Hand-over after the visit to the state fire and rescue college

The college trains pilots to fly by camera picture through buildings and wreckage. Trainees crash every day. It will tender for the bare frame of a 5-inch freestyle FPV quadcopter, 500 a year. Everything else comes from its own stores.

What the frame has to take:
- Four motors, up to 30 mm across, each on four M3 screws on a 16 mm circle. Each pulls 15 N and weighs 40 g with its propeller.
- 127 mm propellers, at least 5 mm clear of each other and of the frame.
- A flight-board stack, 14 mm high with its mounts and nuts, on an M3 square of 30.5 or 20 mm.
- A video transmitter on an M2 square of 25.5 or 20 mm.
- A camera 19 or 20 mm wide and 19 mm high, held by M2 side screws. It reaches 8 mm behind them; its 14 mm lens reaches 20 mm ahead. Tilt is set by hand from 10 to 40 degrees, and the lens must stay inside the frame's outline.
- On top, a 250 g battery under a 20 mm strap and a 160 g action camera in the college's own mount. They see 8 g in flight and 100 g in a flat landing.

Limits:
- The frame goes into a case compartment 240 mm across, 185 mm front to back and 55 mm deep.
- Mass is 180 g at most.
- A hard landing puts 150 N on one arm tip, or 150 N downwards on the top of whatever guards the camera. Nothing may break.
- The college's controller settings filter vibration only above 150 Hz, so an arm carrying its motor and propeller must not ring lower.
- A trainee must be able to mend a broken arm in the field in ten minutes with one key, motor screws aside, leaving the boards in place. The college will stock only one kind of spare for this.

It is flown over wet grass and grit, and often put away damp.

The designer's answer:

**What flying and crashing ask**

Flight is mild. The load on top is 0.41 kg, so 8 g gives 0.41 × 9.81 × 8 = 32 N, and each arm lifts 15 N. Crashes set the strength: 150 N on an arm tip, 150 N down on the camera guard, and 0.41 × 9.81 × 100 = 402 N on the top in a flat landing. The 150 Hz limit sets the stiffness of the arms.

**Where the propellers can stand**

The camera sets the width of the nose. A 23 mm gap, two 5 mm sides and the screw heads reach 18.15 mm from the centre line. With a 63.5 mm propeller radius and 5 mm of air, a motor must stand at least 86.7 mm out.

A square X at that distance needs a 245 mm diagonal and measures about 203 mm front to back over its tips. The case allows 185 mm. I therefore use a wide X: 225 mm diagonal, arms 38 degrees from the cross axis, motors at x ±88.7 and y ±69.3 mm. Propellers clear each other by 138.5 − 127 = 11.5 mm and the nose by 7 mm.

**Arms that can be broken and replaced**

One X-shaped plate would be lighter than a clamp, but one broken arm would scrap it and bring the boards out. Four separate arms win.

Aluminium arms of the same shape would weigh 103 g against 57 g in carbon laminate, which takes the frame past 180 g. The laminate is bought to at least 600 MPa and 55 GPa in bending.

Each arm is 5 mm thick and 16 mm wide at its outer clamp screw, tapering outwards. The tip knock acts 96.7 mm from that screw: 150 × 96.7 / 53 mm³ gives about 275 MPa beside the hole. Thrust lifts the motor 15 × 77.7³ / (3 × 55,000 × 153) = 0.28 mm. With 40 g on it, that stiffness gives about 185 Hz. A 4 mm arm would ring near 132 Hz and miss the limit.

The tip reaches 19.5 mm beyond the motor's centre, so in a fall along the arm it meets the ground before a 30 mm motor does. In a fall straight onto the nose or tail, a motor that large still touches about 1 mm before the tip.

**Clamping the roots**

The arms lie between a 2 mm brace below and the 2.5 mm main plate above. Two M3 cap screws hold each arm, 27.2 mm apart along it. A tip knock becomes 150 × 96.7 / 27.2 = 533 N at the inner screw and 683 N at the outer one. The screws are stainless A2-70, which yields at 450 MPa. At 1 N m, pull and twist would bring them to √(332² + 3 × 155²) = 427 MPa, so they are drawn to 0.8 N m. Each then clamps with about 1,330 N, and the joint stays shut.

The roots stop 0.05 mm short of both centre lines. A sideways knock closes the gap and the neighbouring roots share it. The outline suits all four corners, with two arms turned over.

The threads are stainless press nuts in the main plate. Inner screws are 10 mm long and end below the nuts' tops, clear of the boards. Outer screws are 12 mm.

**Guarding the camera**

Carbon sides would save about 12 g, but screws driven into the edge of a laminate split its layers. The cage sides are therefore 5 mm aluminium 7075-T6, tapped M3 in their edges. Three cross standoffs tie them together.

The camera hangs on its M2 screws, over 2 or 1.5 mm spacers. The pivot is 13 mm above the deck; the camera's lower rear corner swings on 12.4 mm. The lens stays inside the cage profile over the whole tilt range.

A 150 N landing on the cage bends the main plate just ahead of its ears: 150 × 24 / 41 mm³ is about 90 MPa. The plate holds alone. A 2 mm stiffener beneath it adds about half to its bending stiffness where they overlap, for 2 g.

**Boards and battery**

Upright standoffs make a 20 mm bay. Four countersunk M3 × 20 posts stand on the 20 mm square, 17.6 mm above the deck. A nut locks each and takes 2.4 mm, which leaves 15.2 mm for the 14 mm stack. For a 30.5 mm stack the same posts move to that square, which is countersunk from below too. Screws through the whole clamp would have to come out before an arm could. The transmitter squares are in the tail.

The top plate is 2.5 mm. Taking the flat landing as a point load midway between supports, 402 N gives 5.4 N m on about 25 mm³ beside the strap slots, or 215 MPa. The screws under the battery are flush; their countersinks are 1.6 mm deep and leave 0.9 mm of plate.

**Cut from sheet, without moulds**

At 500 frames a year, moulded arms would need press tools for 2,000 pieces. Routing needs only sheet and programs. Inside corners are rounded for 1.5 to 3 mm cutters. The arm sheet is turned once, because both faces carry lead-ins.

The cage sides are milled from plate of their final thickness, drilled and tapped in one jig, tumbled and black anodised. Standoffs, screws and nuts are bought.

**Leads**

Motor leads are taped along the arms and enter through the open sides of the bay. The main plate has cable-tie slots at the waist, behind the brace and in the tail. Both tails have openings for leads, air and an antenna tie. Carbon and aluminium conduct, so bare joints need insulation and antennas must stand clear.

**Building and mending**

The nuts are pressed in first. Board posts, upright standoffs, the assembled cage and the top plate follow. The body is then turned over. The brace and first arm go on together with their screws slack; the other arms slide in, and all eight screws are tightened crosswise. The stiffener goes on last.

To change an arm, take out its two screws, slacken the other six and slide it out. All eight take a 2.5 mm key.

**Check against the brief**

- Propeller clearance: met, 7 mm at worst.
- Case: met, 210 × 166 × 49.5 mm with screw heads.
- Mass: met on paper. The outline estimate is 145 g; the sum of the pieces is nearer 160 g. To be weighed.
- Motor, board and transmitter seats: met. Changing between 20 and 30.5 mm stacks means taking the arms off, since they trap the post heads.
- Battery strap: met, the slots are 23.5 mm long for a 20 mm strap. The action camera's mount has no seat in the model yet; the college must say how it fastens.
- Camera: met for the stated body, with about 0.6 mm to spare above the deck at 40 degrees and 0.7 mm below the rear standoff at 10 degrees. Only screw friction holds the tilt.
- Thrust, cage landing and top load: met by calculation.
- Tip knock: not yet shown. The arm's 275 MPa is under the laminate's 600 MPa, but leaves out the hole's notch effect. That and the plates that clamp it are to be worked out, then crash-tested.
- 150 Hz: 185 Hz calculated. Arm mass and give in the clamp will lower it; to be worked out and tested, and the arm stiffened if it rings below 150 Hz.
- Spare arm: one kind fits every corner, met. One key with the boards left in place: met with either stack, since both stand on posts that end in the main plate and no board screw passes an arm. That leaves 7.4 − 6.1 = 1.3 mm of plate between neighbouring countersinks, to be crash-tested. Ten minutes is to be tested.
- Damp storage: to be tested. Blackened steel screws would rust first, so all screws and nuts are stainless; whether they take their torque without seizing is to be tested. Carbon and stainless steel also corrode damp aluminium where its anodising is broken, so the threads in cage and standoffs need sealing.
- 500 a year: the processes suit it.

Two weak spots stay open. A press nut's head bears on the laminate with 1,330 / 9.4 = 141 MPa at full torque, so the torque limit matters. The supplier must state what the laminate bears through its thickness; if that is too little, the nuts need wider heads. Only 1.4 mm of plate remains between each countersink of the 20 mm square and the inner nut's hole, and 1.3 mm between neighbouring countersinks. If these webs prove too weak, the main plate must be thicker.

design.py (build123d, millimetres) builds the pieces and their assembly, and ends with product, the parts list, where each made piece names the folder of its shop programs. Its other words: bodies: what moves as one, the first standing still; joins: how the copies of a body hold; joints: a tree, each at 0 in the pose drawn; order: each copy with the way it comes from, and how far; yearly: how many are made in a year; spec: the ratings, loads, sizes and flows of such a product; tools: tool points with their payload.

FILE: design.py
"""5-inch freestyle FPV frame: four carbon arms clamped between a brace and the main plate, a top plate on standoffs, an aluminium camera cage.

The frame's own axes: x across, y toward the tail, z up from the underside of the brace, origin in the middle of the board squares.
It is sold bare: motors, propellers, boards, camera and battery are the owner's, and only their seats are here.
"""

import math

from build123d import *


def polar(radius, angle):
    return radius * math.cos(math.radians(angle)), radius * math.sin(math.radians(angle))


def lobe(centre, radius, first, last):
    """The corner that is rounded about centre, between edges that face the angles first and last."""
    x, y = polar(radius / math.cos(math.radians(last - first) / 2), (first + last) / 2)
    return centre[0] + x, centre[1] + y, radius


# Materials
CARBON_SHEET = "carbon fibre and epoxy laminate, T700, 3K plain-weave faces"
CARBON_CUT_AS = "phenolic laminate"
CAGE_ALLOY, STANDOFF_ALLOY = "aluminium 7075-T6", "aluminium 6061-T6"

# Layers, from below
BRACE_T, ARM_T, MAIN_T, BAY_H, TOP_T = 2, 5, 2.5, 20, 2.5
STIFFENER_T = 2
Z_ARM = BRACE_T
Z_MAIN = Z_ARM + ARM_T
Z_DECK = Z_MAIN + MAIN_T
Z_TOP = Z_DECK + BAY_H
Z_ROOF = Z_TOP + TOP_T

# M3 screws and nuts
M3, M3_PITCH, M3_HOLE = 3, 0.5, 3.2
HOLE_MOUTH, THREAD_MOUTH = 3.8, 3.4  # 90 degree lead-ins where a screw enters
TAP_DRILL, TAP_RUN_OUT, DRILL_POINT = M3 - M3_PITCH, 3 * M3_PITCH, 118
CAP_D, CAP_H, CAP_EDGE, CAP_KEY, CAP_SOCKET = 5.5, 3, 0.25, 2.5, 1.3
BUTTON_D, BUTTON_H, BUTTON_RIM, BUTTON_FLAT, BUTTON_DOME_R = 5.7, 1.65, 0.25, 2.5, 3
SMALL_KEY, SMALL_SOCKET, TIP_CHAMFER = 2, 1.1, 0.35
SOCKET_CHAMFER, SOCKET_CONE = 0.1, 0.3
FLAT_HEAD_D, FLAT_HEAD_RIM = 6, 0.2  # DIN 7991 at its largest
FLAT_HEAD_H = FLAT_HEAD_RIM + (FLAT_HEAD_D - M3) / 2
SINK_D = FLAT_HEAD_D + 2 * FLAT_HEAD_RIM  # takes that head flush, so that none dents the battery
POST_SINK_D, POST_SUNK = 6.1, 0.1  # the posts' countersinks end in a short bore, which spares the web to the press nuts; no head lifts an arm
POST_SINK_BORE = POST_SUNK + (SINK_D - POST_SINK_D) / 2
NUT_AF, NUT_H, NUT_FACE, NUT_CHAMFER = 5.5, 2.4, 5.3, 30
PRESS_NUT_D, PRESS_NUT_H, PRESS_NUT_EDGE, PRESS_NUT_MOUTH, PRESS_NUT_LEAD_IN = 5.5, 1.5, 0.2, 3.8, 0.3
PRESS_NUT_SHANK = MAIN_T - 0.2  # stays inside the thinnest sheet, and gives the kit's 10 mm inner screws five turns of steel thread
PRESS_NUT_HOLE, PRESS_NUT_BITE = 4.2, 0.08
PRESS_NUT_KNURL, PRESS_NUT_PILOT_D = 1, 4.1  # only this band under the head grips; beside the board posts' countersinks the pilot is free
OUTER_SCREW_L, INNER_SCREW_L, POST_L, LONG_SCREW_L, SHORT_SCREW_L = 12, 10, 20, 8, 6

# Where things stand
WHEELBASE, ARM_ANGLE = 225, 38
MOTOR_R = WHEELBASE / 2
OUTER_SCREW, INNER_SCREW = polar(34.8, ARM_ANGLE), (5.5, 5.25)
BOARD_SQUARES = (30.5, 20)  # the two standard M3 flight-stack squares; the posts stand on the smaller, and move to the larger for a larger stack
VTX_SQUARES, VTX_Y, M2_HOLE = (25.5, 20), 47.3, 2.1  # the two standard M2 video-transmitter squares
KEY_HOLE = 3.6  # a hex key reaches the board posts through brace and arms
MID_STANDOFF, TAIL_STANDOFF = (15.25, 27), (13, 70)
STIFFENER_SCREW = (0, -28)  # it ends in a press nut on the main plate
CAGE_GAP, CAGE_T = 23, 5
CAGE_X = (CAGE_GAP + CAGE_T) / 2
CAGE_FEET_Y, CAGE_LEDGE_SCREW_Y = (-47.5, -37.5), -26.5
NOSE_Y, TOP_SHOULDER_Y = -54.2, -32.7

# Standoffs, bought
STANDOFF_D = 5
STANDOFF_THREAD = 7  # at each end
KNURL_TEETH, KNURL_DEPTH, KNURL_HELIX = 14, 0.2, 15

# An outline is a list of corners (x, y, radius); a symmetric one gives only its half or quarter.
# Arm, along x from the frame's middle
MOTOR_PCD, MOTOR_BORE = 16, 6.3  # the standard 16 x 16 M3 seat of 22xx and 23xx motors
ARM_HALF_W, ARM_TAPER = 9.15, 1.9  # half its width at the frame's middle; degrees a side
ARM_NECK_X, ARM_NECK_R = MOTOR_R - 16.5, 30
ARM_PAD = [(MOTOR_R - 5.6, 11.5, 5), (MOTOR_R + 0.4, 8.5, 4.5), (MOTOR_R + 5.4, 10.9, 5), (MOTOR_R + 12, 7.3, 40), (MOTOR_R + 23.2, 0, 4.5)]
ARM_EYE = [(MOTOR_R + 8.6, 2.3, 1.9), (MOTOR_R + 12.2, 1.8, 4), (MOTOR_R + 15.6, 0, 1.2)]
ROOT_PLAY, ROOT_CORNER_R = 0.05, 1.5  # each root stops this short of both centre lines; a knock closes the gap and the neighbours bear
ROOT_LEAD_IN = 0.8  # on both faces of the root, which slides in between brace and main plate

# Brace
BRACE = [(16.1, 0, 10), lobe(OUTER_SCREW, 7, -45, 113), (0, 17.3, 21)]

# Stiffener
STIFFENER_TIP, STIFFENER_FLANK, STIFFENER_SIDE_R = (0, -38.4, 6), 32, 0.5
STIFFENER_HEEL_R, STIFFENER_PLAY = 6, 0.3  # its heel lies in the fork of the front arms, which keeps it from turning

# Tail, the same on main plate and top plate
TAIL = [(16.9, 73.1, 4), (0, 78.1, 12)]
TAIL_SLOT_AT, TAIL_SLOT, TAIL_SLOT_ANGLE = (5.6, 72.2), (3.8, 2.4), -16
LONG_VENT = [(1.6, -4.2, 1.6), (7.2, 6, 20), (9.3, 13.6, 1.3), (4.6, 11.8, 8), (1.6, 9.4, 2)]
SHORT_VENT = [(1.7, 13.4, 1.4), (6, 14.8, 6), (9.3, 18.2, 1.2), (5.5, 19.7, 8), (1.7, 19.8, 1.6)]
MAIN_VENT_Y, TOP_VENT_Y = 35.2, 39

# Main plate
EAR_X, WAIST_X = 33.8, 21.3
MAIN = [(0, -50.2, 4), (9.6, NOSE_Y, 4), (18, NOSE_Y, 1.5), (18.2, -44, 60), (19.9, -29, 6),
        (EAR_X, -28.2, 7), (EAR_X, -18.6, 6), (WAIST_X, -6.6, 13), (WAIST_X, 4.4, 10), (EAR_X, 16.3, 7), (EAR_X, 27.6, 7),
        (18.8, 28.8, 8), (15.9, 52, 130), *TAIL]
NOSE_SLOT_Y, NOSE_SLOT = -44, (11.5, 2.6)
WAIST_SLOT_AT, WAIST_SLOT = (17.6, 0), (6.4, 2.4)
LEAD_SLOT_AT, LEAD_SLOT = (6.5, 22.2), (11, 2.4)
TIE_SLOT_AT, TIE_SLOT = (4, 63.7), (4.8, 1.8)

# Top plate
FINGER_PLAY, RELIEF_R, RELIEF_INSET, TOP_EDGE = 0.25, 1.1, 0.7, 0.25
FINGER_X, FINGER_Y = CAGE_GAP / 2 - FINGER_PLAY, -35.3
TOP = [(6.2, -31, 2), (8.7, FINGER_Y, 1.2), (FINGER_X, FINGER_Y, 0.5), (FINGER_X, TOP_SHOULDER_Y, 0), (18.2, TOP_SHOULDER_Y, 3),
       (20.4, -17.2, 6), (17, -12.6, 6), (16, 3, 120), (17.5, 21.2, 5), (21.4, MID_STANDOFF[1], 5), (18.2, 31.6, 5), (15.9, 52, 140), *TAIL]
STRAP_SLOT_X, STRAP_SLOT = 8.6, (23.5, 4)  # for a 20 mm battery strap

# Cage side, in y and z of the frame
NOSE_BAR, CROWN_BAR, REAR_BAR = (-72.3, 14.5), (-54.4, 42.5), (-40.8, 34)
CROSS_STANDOFFS = [NOSE_BAR, CROWN_BAR, REAR_BAR]
CROWN_R, CAGE_EDGE, CAGE_PLAY = 4, 0.3, 0.3
CAGE_CHIN_Y, CAGE_STEP_Y = NOSE_Y - CAGE_PLAY, TOP_SHOULDER_Y - CAGE_PLAY
CAGE_RELIEF_INSET = 0.6  # the camera hole's drill relieves the inside corners of foot and ledge
CAGE_RELIEFS = [(CAGE_CHIN_Y + CAGE_RELIEF_INSET, Z_DECK - CAGE_RELIEF_INSET), (CAGE_STEP_Y + CAGE_RELIEF_INSET, Z_TOP + CAGE_RELIEF_INSET)]
CAMERA_PIVOT, CAMERA_HOLE = (-49, 22.5), 2.2
CAGE_FRONT = [(-30.5, 32, 6), lobe(CROWN_BAR, CROWN_R, 57, 130), (-70.4, 34.3, 36), lobe(NOSE_BAR, 3.8, 164, 245), (-65, Z_MAIN, 4)]
CAGE_BACK_Y = -22.5  # the back of the cage, under the top plate
CAGE_BACK = [(-35, Z_MAIN, 2), (CAGE_BACK_Y, 22, 4), (CAGE_BACK_Y, Z_ROOF, 1)]
CAMERA_WINDOW = [(-66, 19.5, 3), (-62.3, 13, 2.5), (-52, 13, 2), (-52, 25.5, 6), (-56.5, 36.5, 1.7), (-62, 28, 20)]
REAR_SILL_Z = 15.5  # the rear foot screw's hole runs through this sill
REAR_WINDOW = [(-43.2, REAR_SILL_Z, 2), (-34, REAR_SILL_Z, 2), (-29, 21.4, 2), (-53, 36.4, 1.7), (-46.5, 26, 6)]
FOOT_THREAD, LEDGE_THREAD = 7, 4.5

REST_Y, REST_Z = TAIL_STANDOFF[1] + BUTTON_FLAT / 2, Z_ROOF + BUTTON_H
REST_RUN, REST_RISE = REST_Y - CROWN_BAR[0], CROWN_BAR[1] - REST_Z
REST_TILT = math.atan2(REST_RISE, REST_RUN) + math.asin(CROWN_R / math.hypot(REST_RUN, REST_RISE))
POSE = Pos(0, 0, REST_Z * math.cos(REST_TILT) + REST_Y * math.sin(REST_TILT)) * Rot(180 + math.degrees(REST_TILT), 0, 0)


def pair(x, y):
    return [(x, y), (-x, y)]


def four(x, y):
    return pair(x, y) + pair(x, -y)


def squares(sides, y=0):
    return [(u, y + v) for side in sides for u, v in four(side / 2, side / 2)]


STANDOFFS = pair(*MID_STANDOFF) + pair(*TAIL_STANDOFF)
ARM_SCREWS = four(*OUTER_SCREW) + four(*INNER_SCREW)
PRESS_NUTS = ARM_SCREWS + [STIFFENER_SCREW]
POSTS = squares(BOARD_SQUARES[1:])
CAGE_FEET = [place for y in CAGE_FEET_Y for place in pair(CAGE_X, y)]
FLUSH_SCREWS = pair(*MID_STANDOFF) + pair(CAGE_X, CAGE_LEDGE_SCREW_Y)


def on_top(places, z):
    return [Pos(x, y, z) for x, y in places]


def underneath(places, z=0):
    return [Pos(x, y, z) * Rot(180, 0, 0) for x, y in places]


def both_sides(half):
    """A closed outline from its half on +x."""
    return half + [(-x, y, r) for x, y, r in reversed(half) if x]


def both_edges(half):
    """A closed outline from its half on +y."""
    return half + [(x, -y, r) for x, y, r in reversed(half) if y]


def outline(corners):
    """A face of straight edges, each corner rounded by its radius."""
    points, arcs = [Vector(x, y) for x, y, _ in corners], []
    for k, (point, (_, _, radius)) in enumerate(zip(points, corners)):
        before, after = (point - points[k - 1]).normalized(), (points[(k + 1) % len(points)] - point).normalized()
        setback = radius * math.tan(math.radians(before.get_angle(after)) / 2)
        arcs.append((point - before * setback, point + after * setback, before))
    with BuildSketch(mode=Mode.PRIVATE) as sketch:
        with BuildLine():
            for k, (start, end, heading) in enumerate(arcs):
                Line(arcs[k - 1][1], start)
                if start != end:
                    TangentArc(start, end, tangent=heading)
        make_face()
    return sketch.face()


def on_arm(x, y):
    """A place on the frame, in the coordinates of the rear arm on +x."""
    place = Vector(x, y).rotate(Axis.Z, -ARM_ANGLE)
    return place.X, place.Y


def arm_edge(side, play=0):
    """That arm's edge toward the tail (side 1) or the waist (side -1), as a line in the frame."""
    return Axis(Vector(0, side * (ARM_HALF_W + play)).rotate(Axis.Z, ARM_ANGLE), Vector(polar(1, ARM_ANGLE - side * ARM_TAPER)))


def tail_openings(vent_y):
    """Four vents, and two slots for the antenna's tie."""
    with BuildSketch(mode=Mode.PRIVATE) as sketch:
        with Locations((0, vent_y)):
            add(outline(LONG_VENT))
            add(outline(SHORT_VENT))
        with Locations(TAIL_SLOT_AT):
            SlotOverall(*TAIL_SLOT, rotation=TAIL_SLOT_ANGLE)
        mirror(about=Plane.YZ)
    return sketch.sketch


def tapped_hole(thread):
    """The room of a blind M3 hole along +z: mouth, thread, run-out and drill point."""
    drilled, point = thread + TAP_RUN_OUT, TAP_DRILL / 2 / math.tan(math.radians(DRILL_POINT / 2))
    with BuildPart(mode=Mode.PRIVATE) as hole:
        with BuildSketch(Plane.XZ):
            Polygon((0, 0), (THREAD_MOUTH / 2, 0), (M3 / 2, (THREAD_MOUTH - M3) / 2), (M3 / 2, thread),
                    (TAP_DRILL / 2, thread), (TAP_DRILL / 2, drilled), (0, drilled + point), align=None)
        revolve(axis=Axis.Z)
    return hole.part


def make_arm():
    """One outline for all four; two are turned over."""
    tail_side = arm_edge(1).intersect(Plane.YZ.offset(ROOT_PLAY))
    waist_side = arm_edge(-1).intersect(Plane.ZX.offset(ROOT_PLAY))
    root = [(*on_arm(x, y), ROOT_CORNER_R) for x, y in ((waist_side.X, waist_side.Y), (ROOT_PLAY, ROOT_PLAY), (tail_side.X, tail_side.Y))]
    neck = (ARM_NECK_X, ARM_HALF_W - ARM_NECK_X * math.tan(math.radians(ARM_TAPER)), ARM_NECK_R)
    screws = [on_arm(*OUTER_SCREW), on_arm(*INNER_SCREW)]
    with BuildPart() as arm:
        with BuildSketch():
            add(outline(root + both_edges([neck, *ARM_PAD])))
            add(outline(both_edges(ARM_EYE)), mode=Mode.SUBTRACT)
        extrude(amount=ARM_T)
        with Locations((MOTOR_R, 0)):
            Hole(MOTOR_BORE / 2)
            with PolarLocations(MOTOR_PCD / 2, 4, start_angle=45):
                Hole(M3_HOLE / 2)
        with Locations(on_top(screws, ARM_T) + underneath(screws)):
            CounterSinkHole(M3_HOLE / 2, HOLE_MOUTH / 2, counter_sink_angle=90)
        with Locations([on_arm(side / 2, side / 2) for side in BOARD_SQUARES]):
            Hole(KEY_HOLE / 2)
        # Lead-ins along the root's two flanks
        for flank in (Plane.XZ, Plane.YZ):
            with BuildSketch(flank.rotated((0, 0, -ARM_ANGLE))):
                with Locations((ROOT_PLAY, 0), (ROOT_PLAY, ARM_T)):
                    RegularPolygon(ROOT_LEAD_IN, 4)
            extrude(amount=2 * ARM_HALF_W, both=True, mode=Mode.SUBTRACT)
    return arm.part


def make_brace():
    with BuildPart() as brace:
        with BuildSketch():
            add(outline(both_edges(both_sides(BRACE))))
        extrude(amount=BRACE_T)
        with Locations(underneath(ARM_SCREWS)):
            CounterSinkHole(M3_HOLE / 2, HOLE_MOUTH / 2, counter_sink_angle=90)
        with Locations(squares(BOARD_SQUARES)):
            Hole(KEY_HOLE / 2)
    return brace.part


def make_stiffener():
    """A diamond that doubles the nose between the front arms."""
    fork = arm_edge(1, STIFFENER_PLAY)
    heel = fork.intersect(Plane.YZ)
    side = fork.intersect(Axis((0, -STIFFENER_TIP[1], 0), Vector(polar(1, -STIFFENER_FLANK))))
    with BuildPart() as stiffener:
        with BuildSketch():
            add(outline(both_sides([STIFFENER_TIP, (side.X, -side.Y, STIFFENER_SIDE_R), (0, -heel.Y, STIFFENER_HEEL_R)])))
        extrude(amount=STIFFENER_T)
        with Locations(underneath([STIFFENER_SCREW])):
            CounterSinkHole(M3_HOLE / 2, HOLE_MOUTH / 2, counter_sink_angle=90)
    return stiffener.part


def make_main_plate():
    with BuildPart() as plate:
        with BuildSketch():
            add(outline(both_sides(MAIN)))
            add(tail_openings(MAIN_VENT_Y), mode=Mode.SUBTRACT)
            with Locations((0, NOSE_SLOT_Y)):
                SlotOverall(*NOSE_SLOT, mode=Mode.SUBTRACT)
            for place, slot in ((WAIST_SLOT_AT, WAIST_SLOT), (LEAD_SLOT_AT, LEAD_SLOT), (TIE_SLOT_AT, TIE_SLOT)):
                with Locations(pair(*place)):
                    SlotOverall(*slot, rotation=90, mode=Mode.SUBTRACT)
        extrude(amount=MAIN_T)
        with Locations(underneath(STANDOFFS + CAGE_FEET)):
            CounterSinkHole(M3_HOLE / 2, HOLE_MOUTH / 2, counter_sink_angle=90)
        with Locations(PRESS_NUTS):
            Hole(PRESS_NUT_HOLE / 2)
        with Locations(squares(VTX_SQUARES, VTX_Y)):
            Hole(M2_HOLE / 2)
        # On either square the four board posts' heads are sunk into the underside, over the arms
        with Locations(underneath(squares(BOARD_SQUARES), POST_SINK_BORE)):
            CounterSinkHole(M3_HOLE / 2, POST_SINK_D / 2, counter_sink_angle=90)
    return plate.part


def make_top_plate():
    with BuildPart() as plate:
        with BuildSketch():
            add(outline(both_sides(TOP)))
            # Cutter reliefs let the cage sides into the corners beside the fingers
            with Locations(pair(FINGER_X + RELIEF_INSET, TOP_SHOULDER_Y - RELIEF_INSET)):
                Circle(RELIEF_R, mode=Mode.SUBTRACT)
            with Locations(pair(STRAP_SLOT_X, 0)):
                SlotOverall(*STRAP_SLOT, rotation=90, mode=Mode.SUBTRACT)
        extrude(amount=TOP_T)
        # The edges that battery and straps bear on
        chamfer(plate.faces().sort_by(Axis.Z)[-1].edges(), TOP_EDGE)
        extrude(tail_openings(TOP_VENT_Y), amount=TOP_T, dir=(0, 0, 1), mode=Mode.SUBTRACT)
        with Locations(on_top(pair(*TAIL_STANDOFF), TOP_T)):
            CounterSinkHole(M3_HOLE / 2, HOLE_MOUTH / 2, counter_sink_angle=90)
        with Locations(on_top(FLUSH_SCREWS, TOP_T)):
            CounterSinkHole(M3_HOLE / 2, SINK_D / 2, counter_sink_angle=90)
    return plate.part


def cage_profile():
    """Outline and windows of a cage side. Its x and y are the frame's y and z."""
    with BuildSketch(mode=Mode.PRIVATE) as profile:
        add(outline(CAGE_FRONT + CAGE_BACK))
        add(outline(CAMERA_WINDOW), mode=Mode.SUBTRACT)
        add(outline(REAR_WINDOW), mode=Mode.SUBTRACT)
        # Foot behind the chin for the main plate, ledge behind the step for the top plate
        with Locations((CAGE_CHIN_Y, Z_DECK)):
            Rectangle(-CAGE_CHIN_Y, Z_DECK, align=(Align.MIN, Align.MAX), mode=Mode.SUBTRACT)
        with Locations((CAGE_STEP_Y, Z_TOP)):
            Rectangle(-CAGE_STEP_Y, BAY_H, align=Align.MIN, mode=Mode.SUBTRACT)
    return profile.face()


def make_cage_side():
    """The same piece left and right."""
    with BuildPart() as side:
        extrude(cage_profile(), amount=CAGE_T / 2, both=True)
        chamfer([edge for face in side.faces().filter_by(Axis.Z) for edge in face.edges()], CAGE_EDGE)
        with Locations(on_top(CROSS_STANDOFFS, CAGE_T / 2) + underneath(CROSS_STANDOFFS, -CAGE_T / 2)):
            CounterSinkHole(M3_HOLE / 2, HOLE_MOUTH / 2, counter_sink_angle=90)
        with Locations(CAMERA_PIVOT, *CAGE_RELIEFS):
            Hole(CAMERA_HOLE / 2)
        with Locations([Pos(y, Z_DECK) * Rot(-90, 0, 0) for y in CAGE_FEET_Y]):
            add(tapped_hole(FOOT_THREAD), mode=Mode.SUBTRACT)
        with Locations(Pos(CAGE_LEDGE_SCREW_Y, Z_TOP) * Rot(90, 0, 0)):
            add(tapped_hole(LEDGE_THREAD), mode=Mode.SUBTRACT)
    return side.part


def knurled(length):
    """A bar with a diamond knurl: rows of crests and roots, each row one half tooth further round."""
    rows = round(length * math.tan(math.radians(KNURL_HELIX)) / (math.pi * STANDOFF_D / KNURL_TEETH / 2))

    def point(row, k):
        return *polar(STANDOFF_D / 2 - KNURL_DEPTH * ((row + k) % 2), 180 * k / KNURL_TEETH), length * row / rows

    flanks = [(point(row, k), point(row, k + side), point(row + way, k))
              for row in range(rows + 1) for k in range(row % 2, 2 * KNURL_TEETH, 2) for side in (1, -1) for way in (1, -1) if 0 <= row + way <= rows]
    ends = [[point(row, k) for k in range(2 * KNURL_TEETH)] for row in (0, rows)]
    return Solid(Shell([Face(Wire.make_polygon(corners)) for corners in flanks + ends]))


def standoff(length):
    """Diamond-knurled, drilled through and tapped M3 from both ends."""
    with BuildPart() as post:
        add(knurled(length))
        Hole(TAP_DRILL / 2)
        with Locations(Pos(0, 0, length), Rot(180, 0, 0)):
            CounterSinkHole(M3 / 2, THREAD_MOUTH / 2, STANDOFF_THREAD, counter_sink_angle=90)
    return post.part


def make_upright_standoff():
    return standoff(BAY_H)


def make_cross_standoff():
    return standoff(CAGE_GAP)


def screw(head, length, key, socket_depth):
    """A socket screw from the half section of its head; the shank points to -z."""
    top = head.bounding_box().max.Y
    floor, mouth = top - socket_depth, key / 2 + SOCKET_CHAMFER
    with BuildPart() as part:
        with BuildSketch(Plane.XZ):
            add(head)
            Polygon((0, 0), (0, -length), (M3 / 2 - TIP_CHAMFER, -length), (M3 / 2, TIP_CHAMFER - length), (M3 / 2, 0), align=None)
        revolve(axis=Axis.Z)
        with BuildSketch(Plane.XY.offset(top)):
            RegularPolygon(key / 2, 6, major_radius=False)
        extrude(amount=-socket_depth, mode=Mode.SUBTRACT)
        # The socket's chamfered mouth and its conical floor
        with BuildSketch(Plane.XZ):
            Polygon((0, top), (0, top - mouth), (mouth, top), align=None)
            Polygon((0, floor), (0, floor - SOCKET_CONE), (key / 2 - SOCKET_CHAMFER, floor), align=None)
        revolve(axis=Axis.Z, mode=Mode.SUBTRACT)
    return part.part


def make_cap_screw(length):
    with BuildSketch() as head:
        Rectangle(CAP_D / 2, CAP_H, align=Align.MIN)
        chamfer(head.vertices().group_by(Axis.X)[-1].sort_by(Axis.Y)[-1], CAP_EDGE)
    return screw(head.sketch, length, CAP_KEY, CAP_SOCKET)


def make_button_screw(length):
    with BuildSketch() as head:
        with BuildLine():
            Polyline((BUTTON_FLAT / 2, BUTTON_H), (0, BUTTON_H), (0, 0), (BUTTON_D / 2, 0), (BUTTON_D / 2, BUTTON_RIM))
            RadiusArc((BUTTON_FLAT / 2, BUTTON_H), (BUTTON_D / 2, BUTTON_RIM), BUTTON_DOME_R)
        make_face()
    return screw(head.sketch, length, SMALL_KEY, SMALL_SOCKET)


def make_countersunk_screw(length):
    with BuildSketch() as head:
        Polygon((0, 0), (0, -SINK_D / 2), (FLAT_HEAD_D / 2, -FLAT_HEAD_RIM), (FLAT_HEAD_D / 2, 0), align=None)
    return screw(head.sketch, length, SMALL_KEY, SMALL_SOCKET)


def make_nut():
    drop = NUT_AF / 4 * math.tan(math.radians(NUT_CHAMFER))
    with BuildPart() as nut:
        with BuildSketch():
            RegularPolygon(NUT_AF / 2, 6, major_radius=False)
        extrude(amount=NUT_H)
        with BuildSketch(Plane.XZ):
            Polygon((0, 0), (NUT_FACE / 2, 0), (NUT_FACE / 2 + NUT_AF / 4, drop), (NUT_FACE / 2 + NUT_AF / 4, NUT_H - drop), (NUT_FACE / 2, NUT_H), (0, NUT_H), align=None)
        revolve(axis=Axis.Z, mode=Mode.INTERSECT)
        with Locations(Pos(0, 0, NUT_H), Rot(180, 0, 0)):
            CounterSinkHole(M3 / 2, THREAD_MOUTH / 2, counter_sink_angle=90)
    return nut.part


def make_press_nut():
    with BuildPart() as nut:
        with BuildSketch():
            Circle(PRESS_NUT_D / 2)
        extrude(amount=PRESS_NUT_H)
        chamfer(nut.edges().sort_by(Axis.Z)[-1], PRESS_NUT_EDGE)
        with BuildSketch():
            Circle((PRESS_NUT_HOLE + PRESS_NUT_BITE) / 2)
        extrude(amount=-PRESS_NUT_KNURL)
        with BuildSketch():
            Circle(PRESS_NUT_PILOT_D / 2)
        extrude(amount=-PRESS_NUT_SHANK)
        chamfer(nut.edges().sort_by(Axis.Z)[0], PRESS_NUT_LEAD_IN)
        with Locations((0, 0, PRESS_NUT_H)):
            CounterSinkHole(M3 / 2, PRESS_NUT_MOUTH / 2, counter_sink_angle=90)
        with Locations(Pos(0, 0, -PRESS_NUT_SHANK) * Rot(180, 0, 0)):
            CounterSinkHole(M3 / 2, THREAD_MOUTH / 2, counter_sink_angle=90)
    return nut.part


def upright(places, z):
    return [POSE * place for place in on_top(places, z)]


def from_below(places, z):
    return [POSE * place for place in underneath(places, z)]


def across(x, way):
    """At the three cross standoffs, with z toward +x (way 1) or -x (way -1)."""
    return [POSE * Pos(x, y, z) * Rot(0, 90 * way, 0) for y, z in CROSS_STANDOFFS]


if __name__ == "__main__":
    arm, cage_side, post, bar = make_arm(), make_cage_side(), make_upright_standoff(), make_cross_standoff()
    outer_screw, inner_screw = make_cap_screw(OUTER_SCREW_L), make_cap_screw(INNER_SCREW_L)
    long_screw, short_screw = make_button_screw(LONG_SCREW_L), make_button_screw(SHORT_SCREW_L)
    flush_screw, board_post = make_countersunk_screw(SHORT_SCREW_L), make_countersunk_screw(POST_L)
    nut, press_nut = make_nut(), make_press_nut()
    arm_turns = [Rot(0, 0, 0), Rot(0, 180, 0), Rot(180, 0, 0), Rot(0, 0, 180)]
    arm_places = [POSE * Pos(0, 0, Z_ARM + ARM_T / 2) * turn * Rot(0, 0, ARM_ANGLE) * Pos(0, 0, -ARM_T / 2) for turn in arm_turns]
    cage_outside = CAGE_X + CAGE_T / 2
    assembly = Compound(children=[
        POSE * Pos(0, 0, Z_MAIN) * make_main_plate(),  # Main plate-1
        POSE * Pos(0, 0, Z_TOP) * make_top_plate(),  # Top plate-1
        POSE * make_brace(),  # Brace-1
        POSE * Pos(0, 0, Z_MAIN - STIFFENER_T) * make_stiffener(),  # Stiffener-1
        *[place * arm for place in arm_places],  # Arm
        *[POSE * Plane.YZ.offset(x).location * cage_side for x in (CAGE_X, -CAGE_X)],  # Cage side
        *[place * post for place in upright(STANDOFFS, Z_DECK)],  # Upright standoff
        *[place * bar for place in across(-CAGE_GAP / 2, 1)],  # Cross standoff
        *[place * press_nut for place in upright(PRESS_NUTS, Z_DECK)],  # Press nut
        *[place * outer_screw for place in from_below(four(*OUTER_SCREW), 0)],  # Outer arm screw
        *[place * inner_screw for place in from_below(four(*INNER_SCREW), 0)],  # Inner arm screw
        *[place * board_post for place in from_below(POSTS, Z_MAIN + POST_SUNK)],  # Board post
        *[place * Rot(0, 0, 30) * nut for place in upright(POSTS, Z_DECK)],  # Post nut
        *[place * long_screw for place in across(cage_outside, 1) + across(-cage_outside, -1)],  # Long button screw
        *[place * long_screw for place in from_below(CAGE_FEET, Z_MAIN)],  # Long button screw
        *[place * long_screw for place in upright(pair(*TAIL_STANDOFF), Z_ROOF)],  # Long button screw
        *[place * short_screw for place in from_below(STANDOFFS, Z_MAIN)],  # Short button screw
        *[place * short_screw for place in from_below([STIFFENER_SCREW], Z_MAIN - STIFFENER_T)],  # Short button screw
        *[place * flush_screw for place in upright(FLUSH_SCREWS, Z_ROOF)],  # Flush screw
    ])


def at(x, y, z):
    return list((POSE * Pos(x, y, z)).position)


def direction(x, y, z):
    return list(Vector(at(x, y, z)) - POSE.position)


def copies(name, first, last):
    return [f"{name}-{k}" for k in range(first, last + 1)]


def put(names, way, travel):
    return {"put": names, "from": way, "travel": travel}


def m3_thread(start, end, male=False):
    return {"male": male, "d": M3, "pitch": M3_PITCH, "from": list(start), "to": list(end)}


def bought_standoff(length):
    return {"bought": f"knurled aluminium standoff M3 x {length}, {STANDOFF_D} across", "material": STANDOFF_ALLOY, "finish": ANODISED,
            "threads": [m3_thread((0, 0, 0), (0, 0, STANDOFF_THREAD)), m3_thread((0, 0, length), (0, 0, length - STANDOFF_THREAD))]}


def bought_countersunk_screw(length):
    return {"bought": f"DIN 7991 countersunk socket screw M3 x {length}, A2-70", "material": STAINLESS, "finish": STAINLESS,
            "threads": [m3_thread((0, 0, -FLAT_HEAD_H), (0, 0, -length), male=True)]}


def carbon(folder):
    return {"folder": folder, "stock": CARBON_SHEET, "material": CARBON_CUT_AS, "finish": CARBON}


def arm_screws(k):
    return put([f"Inner arm screw-{k}", f"Outer arm screw-{k}"], BELOW, 15)


ABOVE, BELOW = direction(0, 0, 1), direction(0, 0, -1)
LEFT, RIGHT = [1, 0, 0], [-1, 0, 0]
ARM_WAYS = [direction(x, y, 0) for x, y in four(*polar(1, ARM_ANGLE - ARM_TAPER))]
MOTORS = four(*polar(MOTOR_R, ARM_ANGLE))
CARBON, ANODISED, STAINLESS = "#1e2021 plastic", "black anodised", "stainless steel"
MOTOR_THRUST, PULL_OUT_G = 15, 8
KNOCK, KNOCK_R = 150, MOTOR_R + 19
BATTERY_KG, ACTION_CAMERA_KG = 0.25, 0.16

product = {
    "name": "5-inch freestyle FPV frame with aluminium camera cage",
    "yearly": 500,
    "pieces": {
        "Main plate": carbon("main_plate"),
        "Top plate": carbon("top_plate"),
        "Brace": carbon("brace"),
        "Stiffener": carbon("stiffener"),
        "Arm": carbon("arm"),
        "Cage side": {"folder": "cage_side", "material": CAGE_ALLOY, "finish": ANODISED},
        "Upright standoff": bought_standoff(BAY_H),
        "Cross standoff": bought_standoff(CAGE_GAP),
        "Press nut": {"bought": f"knurled press nut M3 for {MAIN_T} mm carbon plate", "material": STAINLESS, "finish": STAINLESS, "grams": 0.3,
                      "threads": [m3_thread((0, 0, -PRESS_NUT_SHANK), (0, 0, PRESS_NUT_H))]},
        "Outer arm screw": {"bought": f"ISO4762 M3x{OUTER_SCREW_L}", "finish": STAINLESS},
        "Inner arm screw": {"bought": f"ISO4762 M3x{INNER_SCREW_L}", "finish": STAINLESS},
        "Board post": bought_countersunk_screw(POST_L),
        "Post nut": {"bought": "ISO4032 M3", "finish": STAINLESS},
        "Long button screw": {"bought": f"ISO7380 M3x{LONG_SCREW_L}", "finish": STAINLESS},
        "Short button screw": {"bought": f"ISO7380 M3x{SHORT_SCREW_L}", "finish": STAINLESS},
        "Flush screw": bought_countersunk_screw(SHORT_SCREW_L),
    },
    "bodies": {"frame": ["Main plate-1"]},
    "joins": [[nut, "Main plate-1", "press"] for nut in copies("Press nut", 1, len(PRESS_NUTS))],
    "joints": [],  # nothing in the bare frame moves: the four rotor axes come with the owner's motors, on the arms' seats
    "tools": [{"on": "Top plate-1", "at": at(0, 0, Z_ROOF), "payload_kg": BATTERY_KG + ACTION_CAMERA_KG}],
    # All screws are A2-70. The board posts are drawn to 0.4 N m, the others to 0.8. Against vibration all take medium threadlocker, but for the
    # top plate's six, which are opened for service; the threadlocker is neither a piece nor a join here
    # One hand holds each piece until the other has started its screws, so that nothing stands or lies loose.
    "order": [
        {"put": ["Main plate-1"]},
        put(copies("Press nut", 1, 9), ABOVE, 10),
        *[step for k in range(1, 5) for step in (put([f"Board post-{k}"], BELOW, 25), put([f"Post nut-{k}"], ABOVE, 25))],
        *[step for k in range(1, 5) for step in (put([f"Upright standoff-{k}"], ABOVE, 10), put([f"Short button screw-{k}"], BELOW, 10))],
        {"group": "cage", "steps": [
            {"put": ["Cage side-1"]},
            *[step for k in range(1, 4) for step in (put([f"Cross standoff-{k}"], RIGHT, 10), put([f"Long button screw-{k}"], LEFT, 12))],
            put(["Cage side-2"], RIGHT, 10),
            put(copies("Long button screw", 4, 6), RIGHT, 12),
        ]},
        put(["@cage"], ABOVE, 30),
        put(copies("Long button screw", 7, 10), BELOW, 12),
        put(["Top plate-1"], ABOVE, 20),
        put(copies("Flush screw", 1, 4), ABOVE, 10),
        put(copies("Long button screw", 11, 12), ABOVE, 12),
        # The body now lies on its back. Two screws pin the brace to the first arm and find their nuts; they stay one turn slack.
        {"group": "first arm", "steps": [{"put": ["Arm-1"]}, put(["Brace-1"], BELOW, 10), arm_screws(1)]},
        put(["@first arm"], BELOW, 15),
        # Each further arm slides in under the brace until its root meets its neighbours'; at the end all eight screws are drawn crosswise.
        *[step for k in range(2, 5) for step in (put([f"Arm-{k}"], ARM_WAYS[k - 1], 50), arm_screws(k))],
        {"put": ["Stiffener-1"], "path": [direction(0, 0, -STIFFENER_T), direction(0, -25, 0), direction(0, 0, -10)]},
        put(["Short button screw-5"], BELOW, 10),
    ],
    "spec": {
        "size": [210, 166, None],
        "grams": 145,
        "mates": [["Arm-1", f"PCD {MOTOR_PCD}"], *[["Main plate-1", f"holes {side}"] for side in BOARD_SQUARES]],
        "loads": [
            *[{"on": arm, "newtons": MOTOR_THRUST, "way": ABOVE, "at": at(x, y, Z_MAIN)} for arm, (x, y) in zip(copies("Arm", 1, 4), MOTORS)],
            {"on": "Arm-1", "newtons": KNOCK, "way": ABOVE, "at": at(*polar(KNOCK_R, ARM_ANGLE), Z_ARM)},
            {"on": "Top plate-1", "newtons": round((BATTERY_KG + ACTION_CAMERA_KG) * 9.81 * PULL_OUT_G), "way": BELOW, "at": at(0, 0, Z_ROOF)},
        ],
    },
}
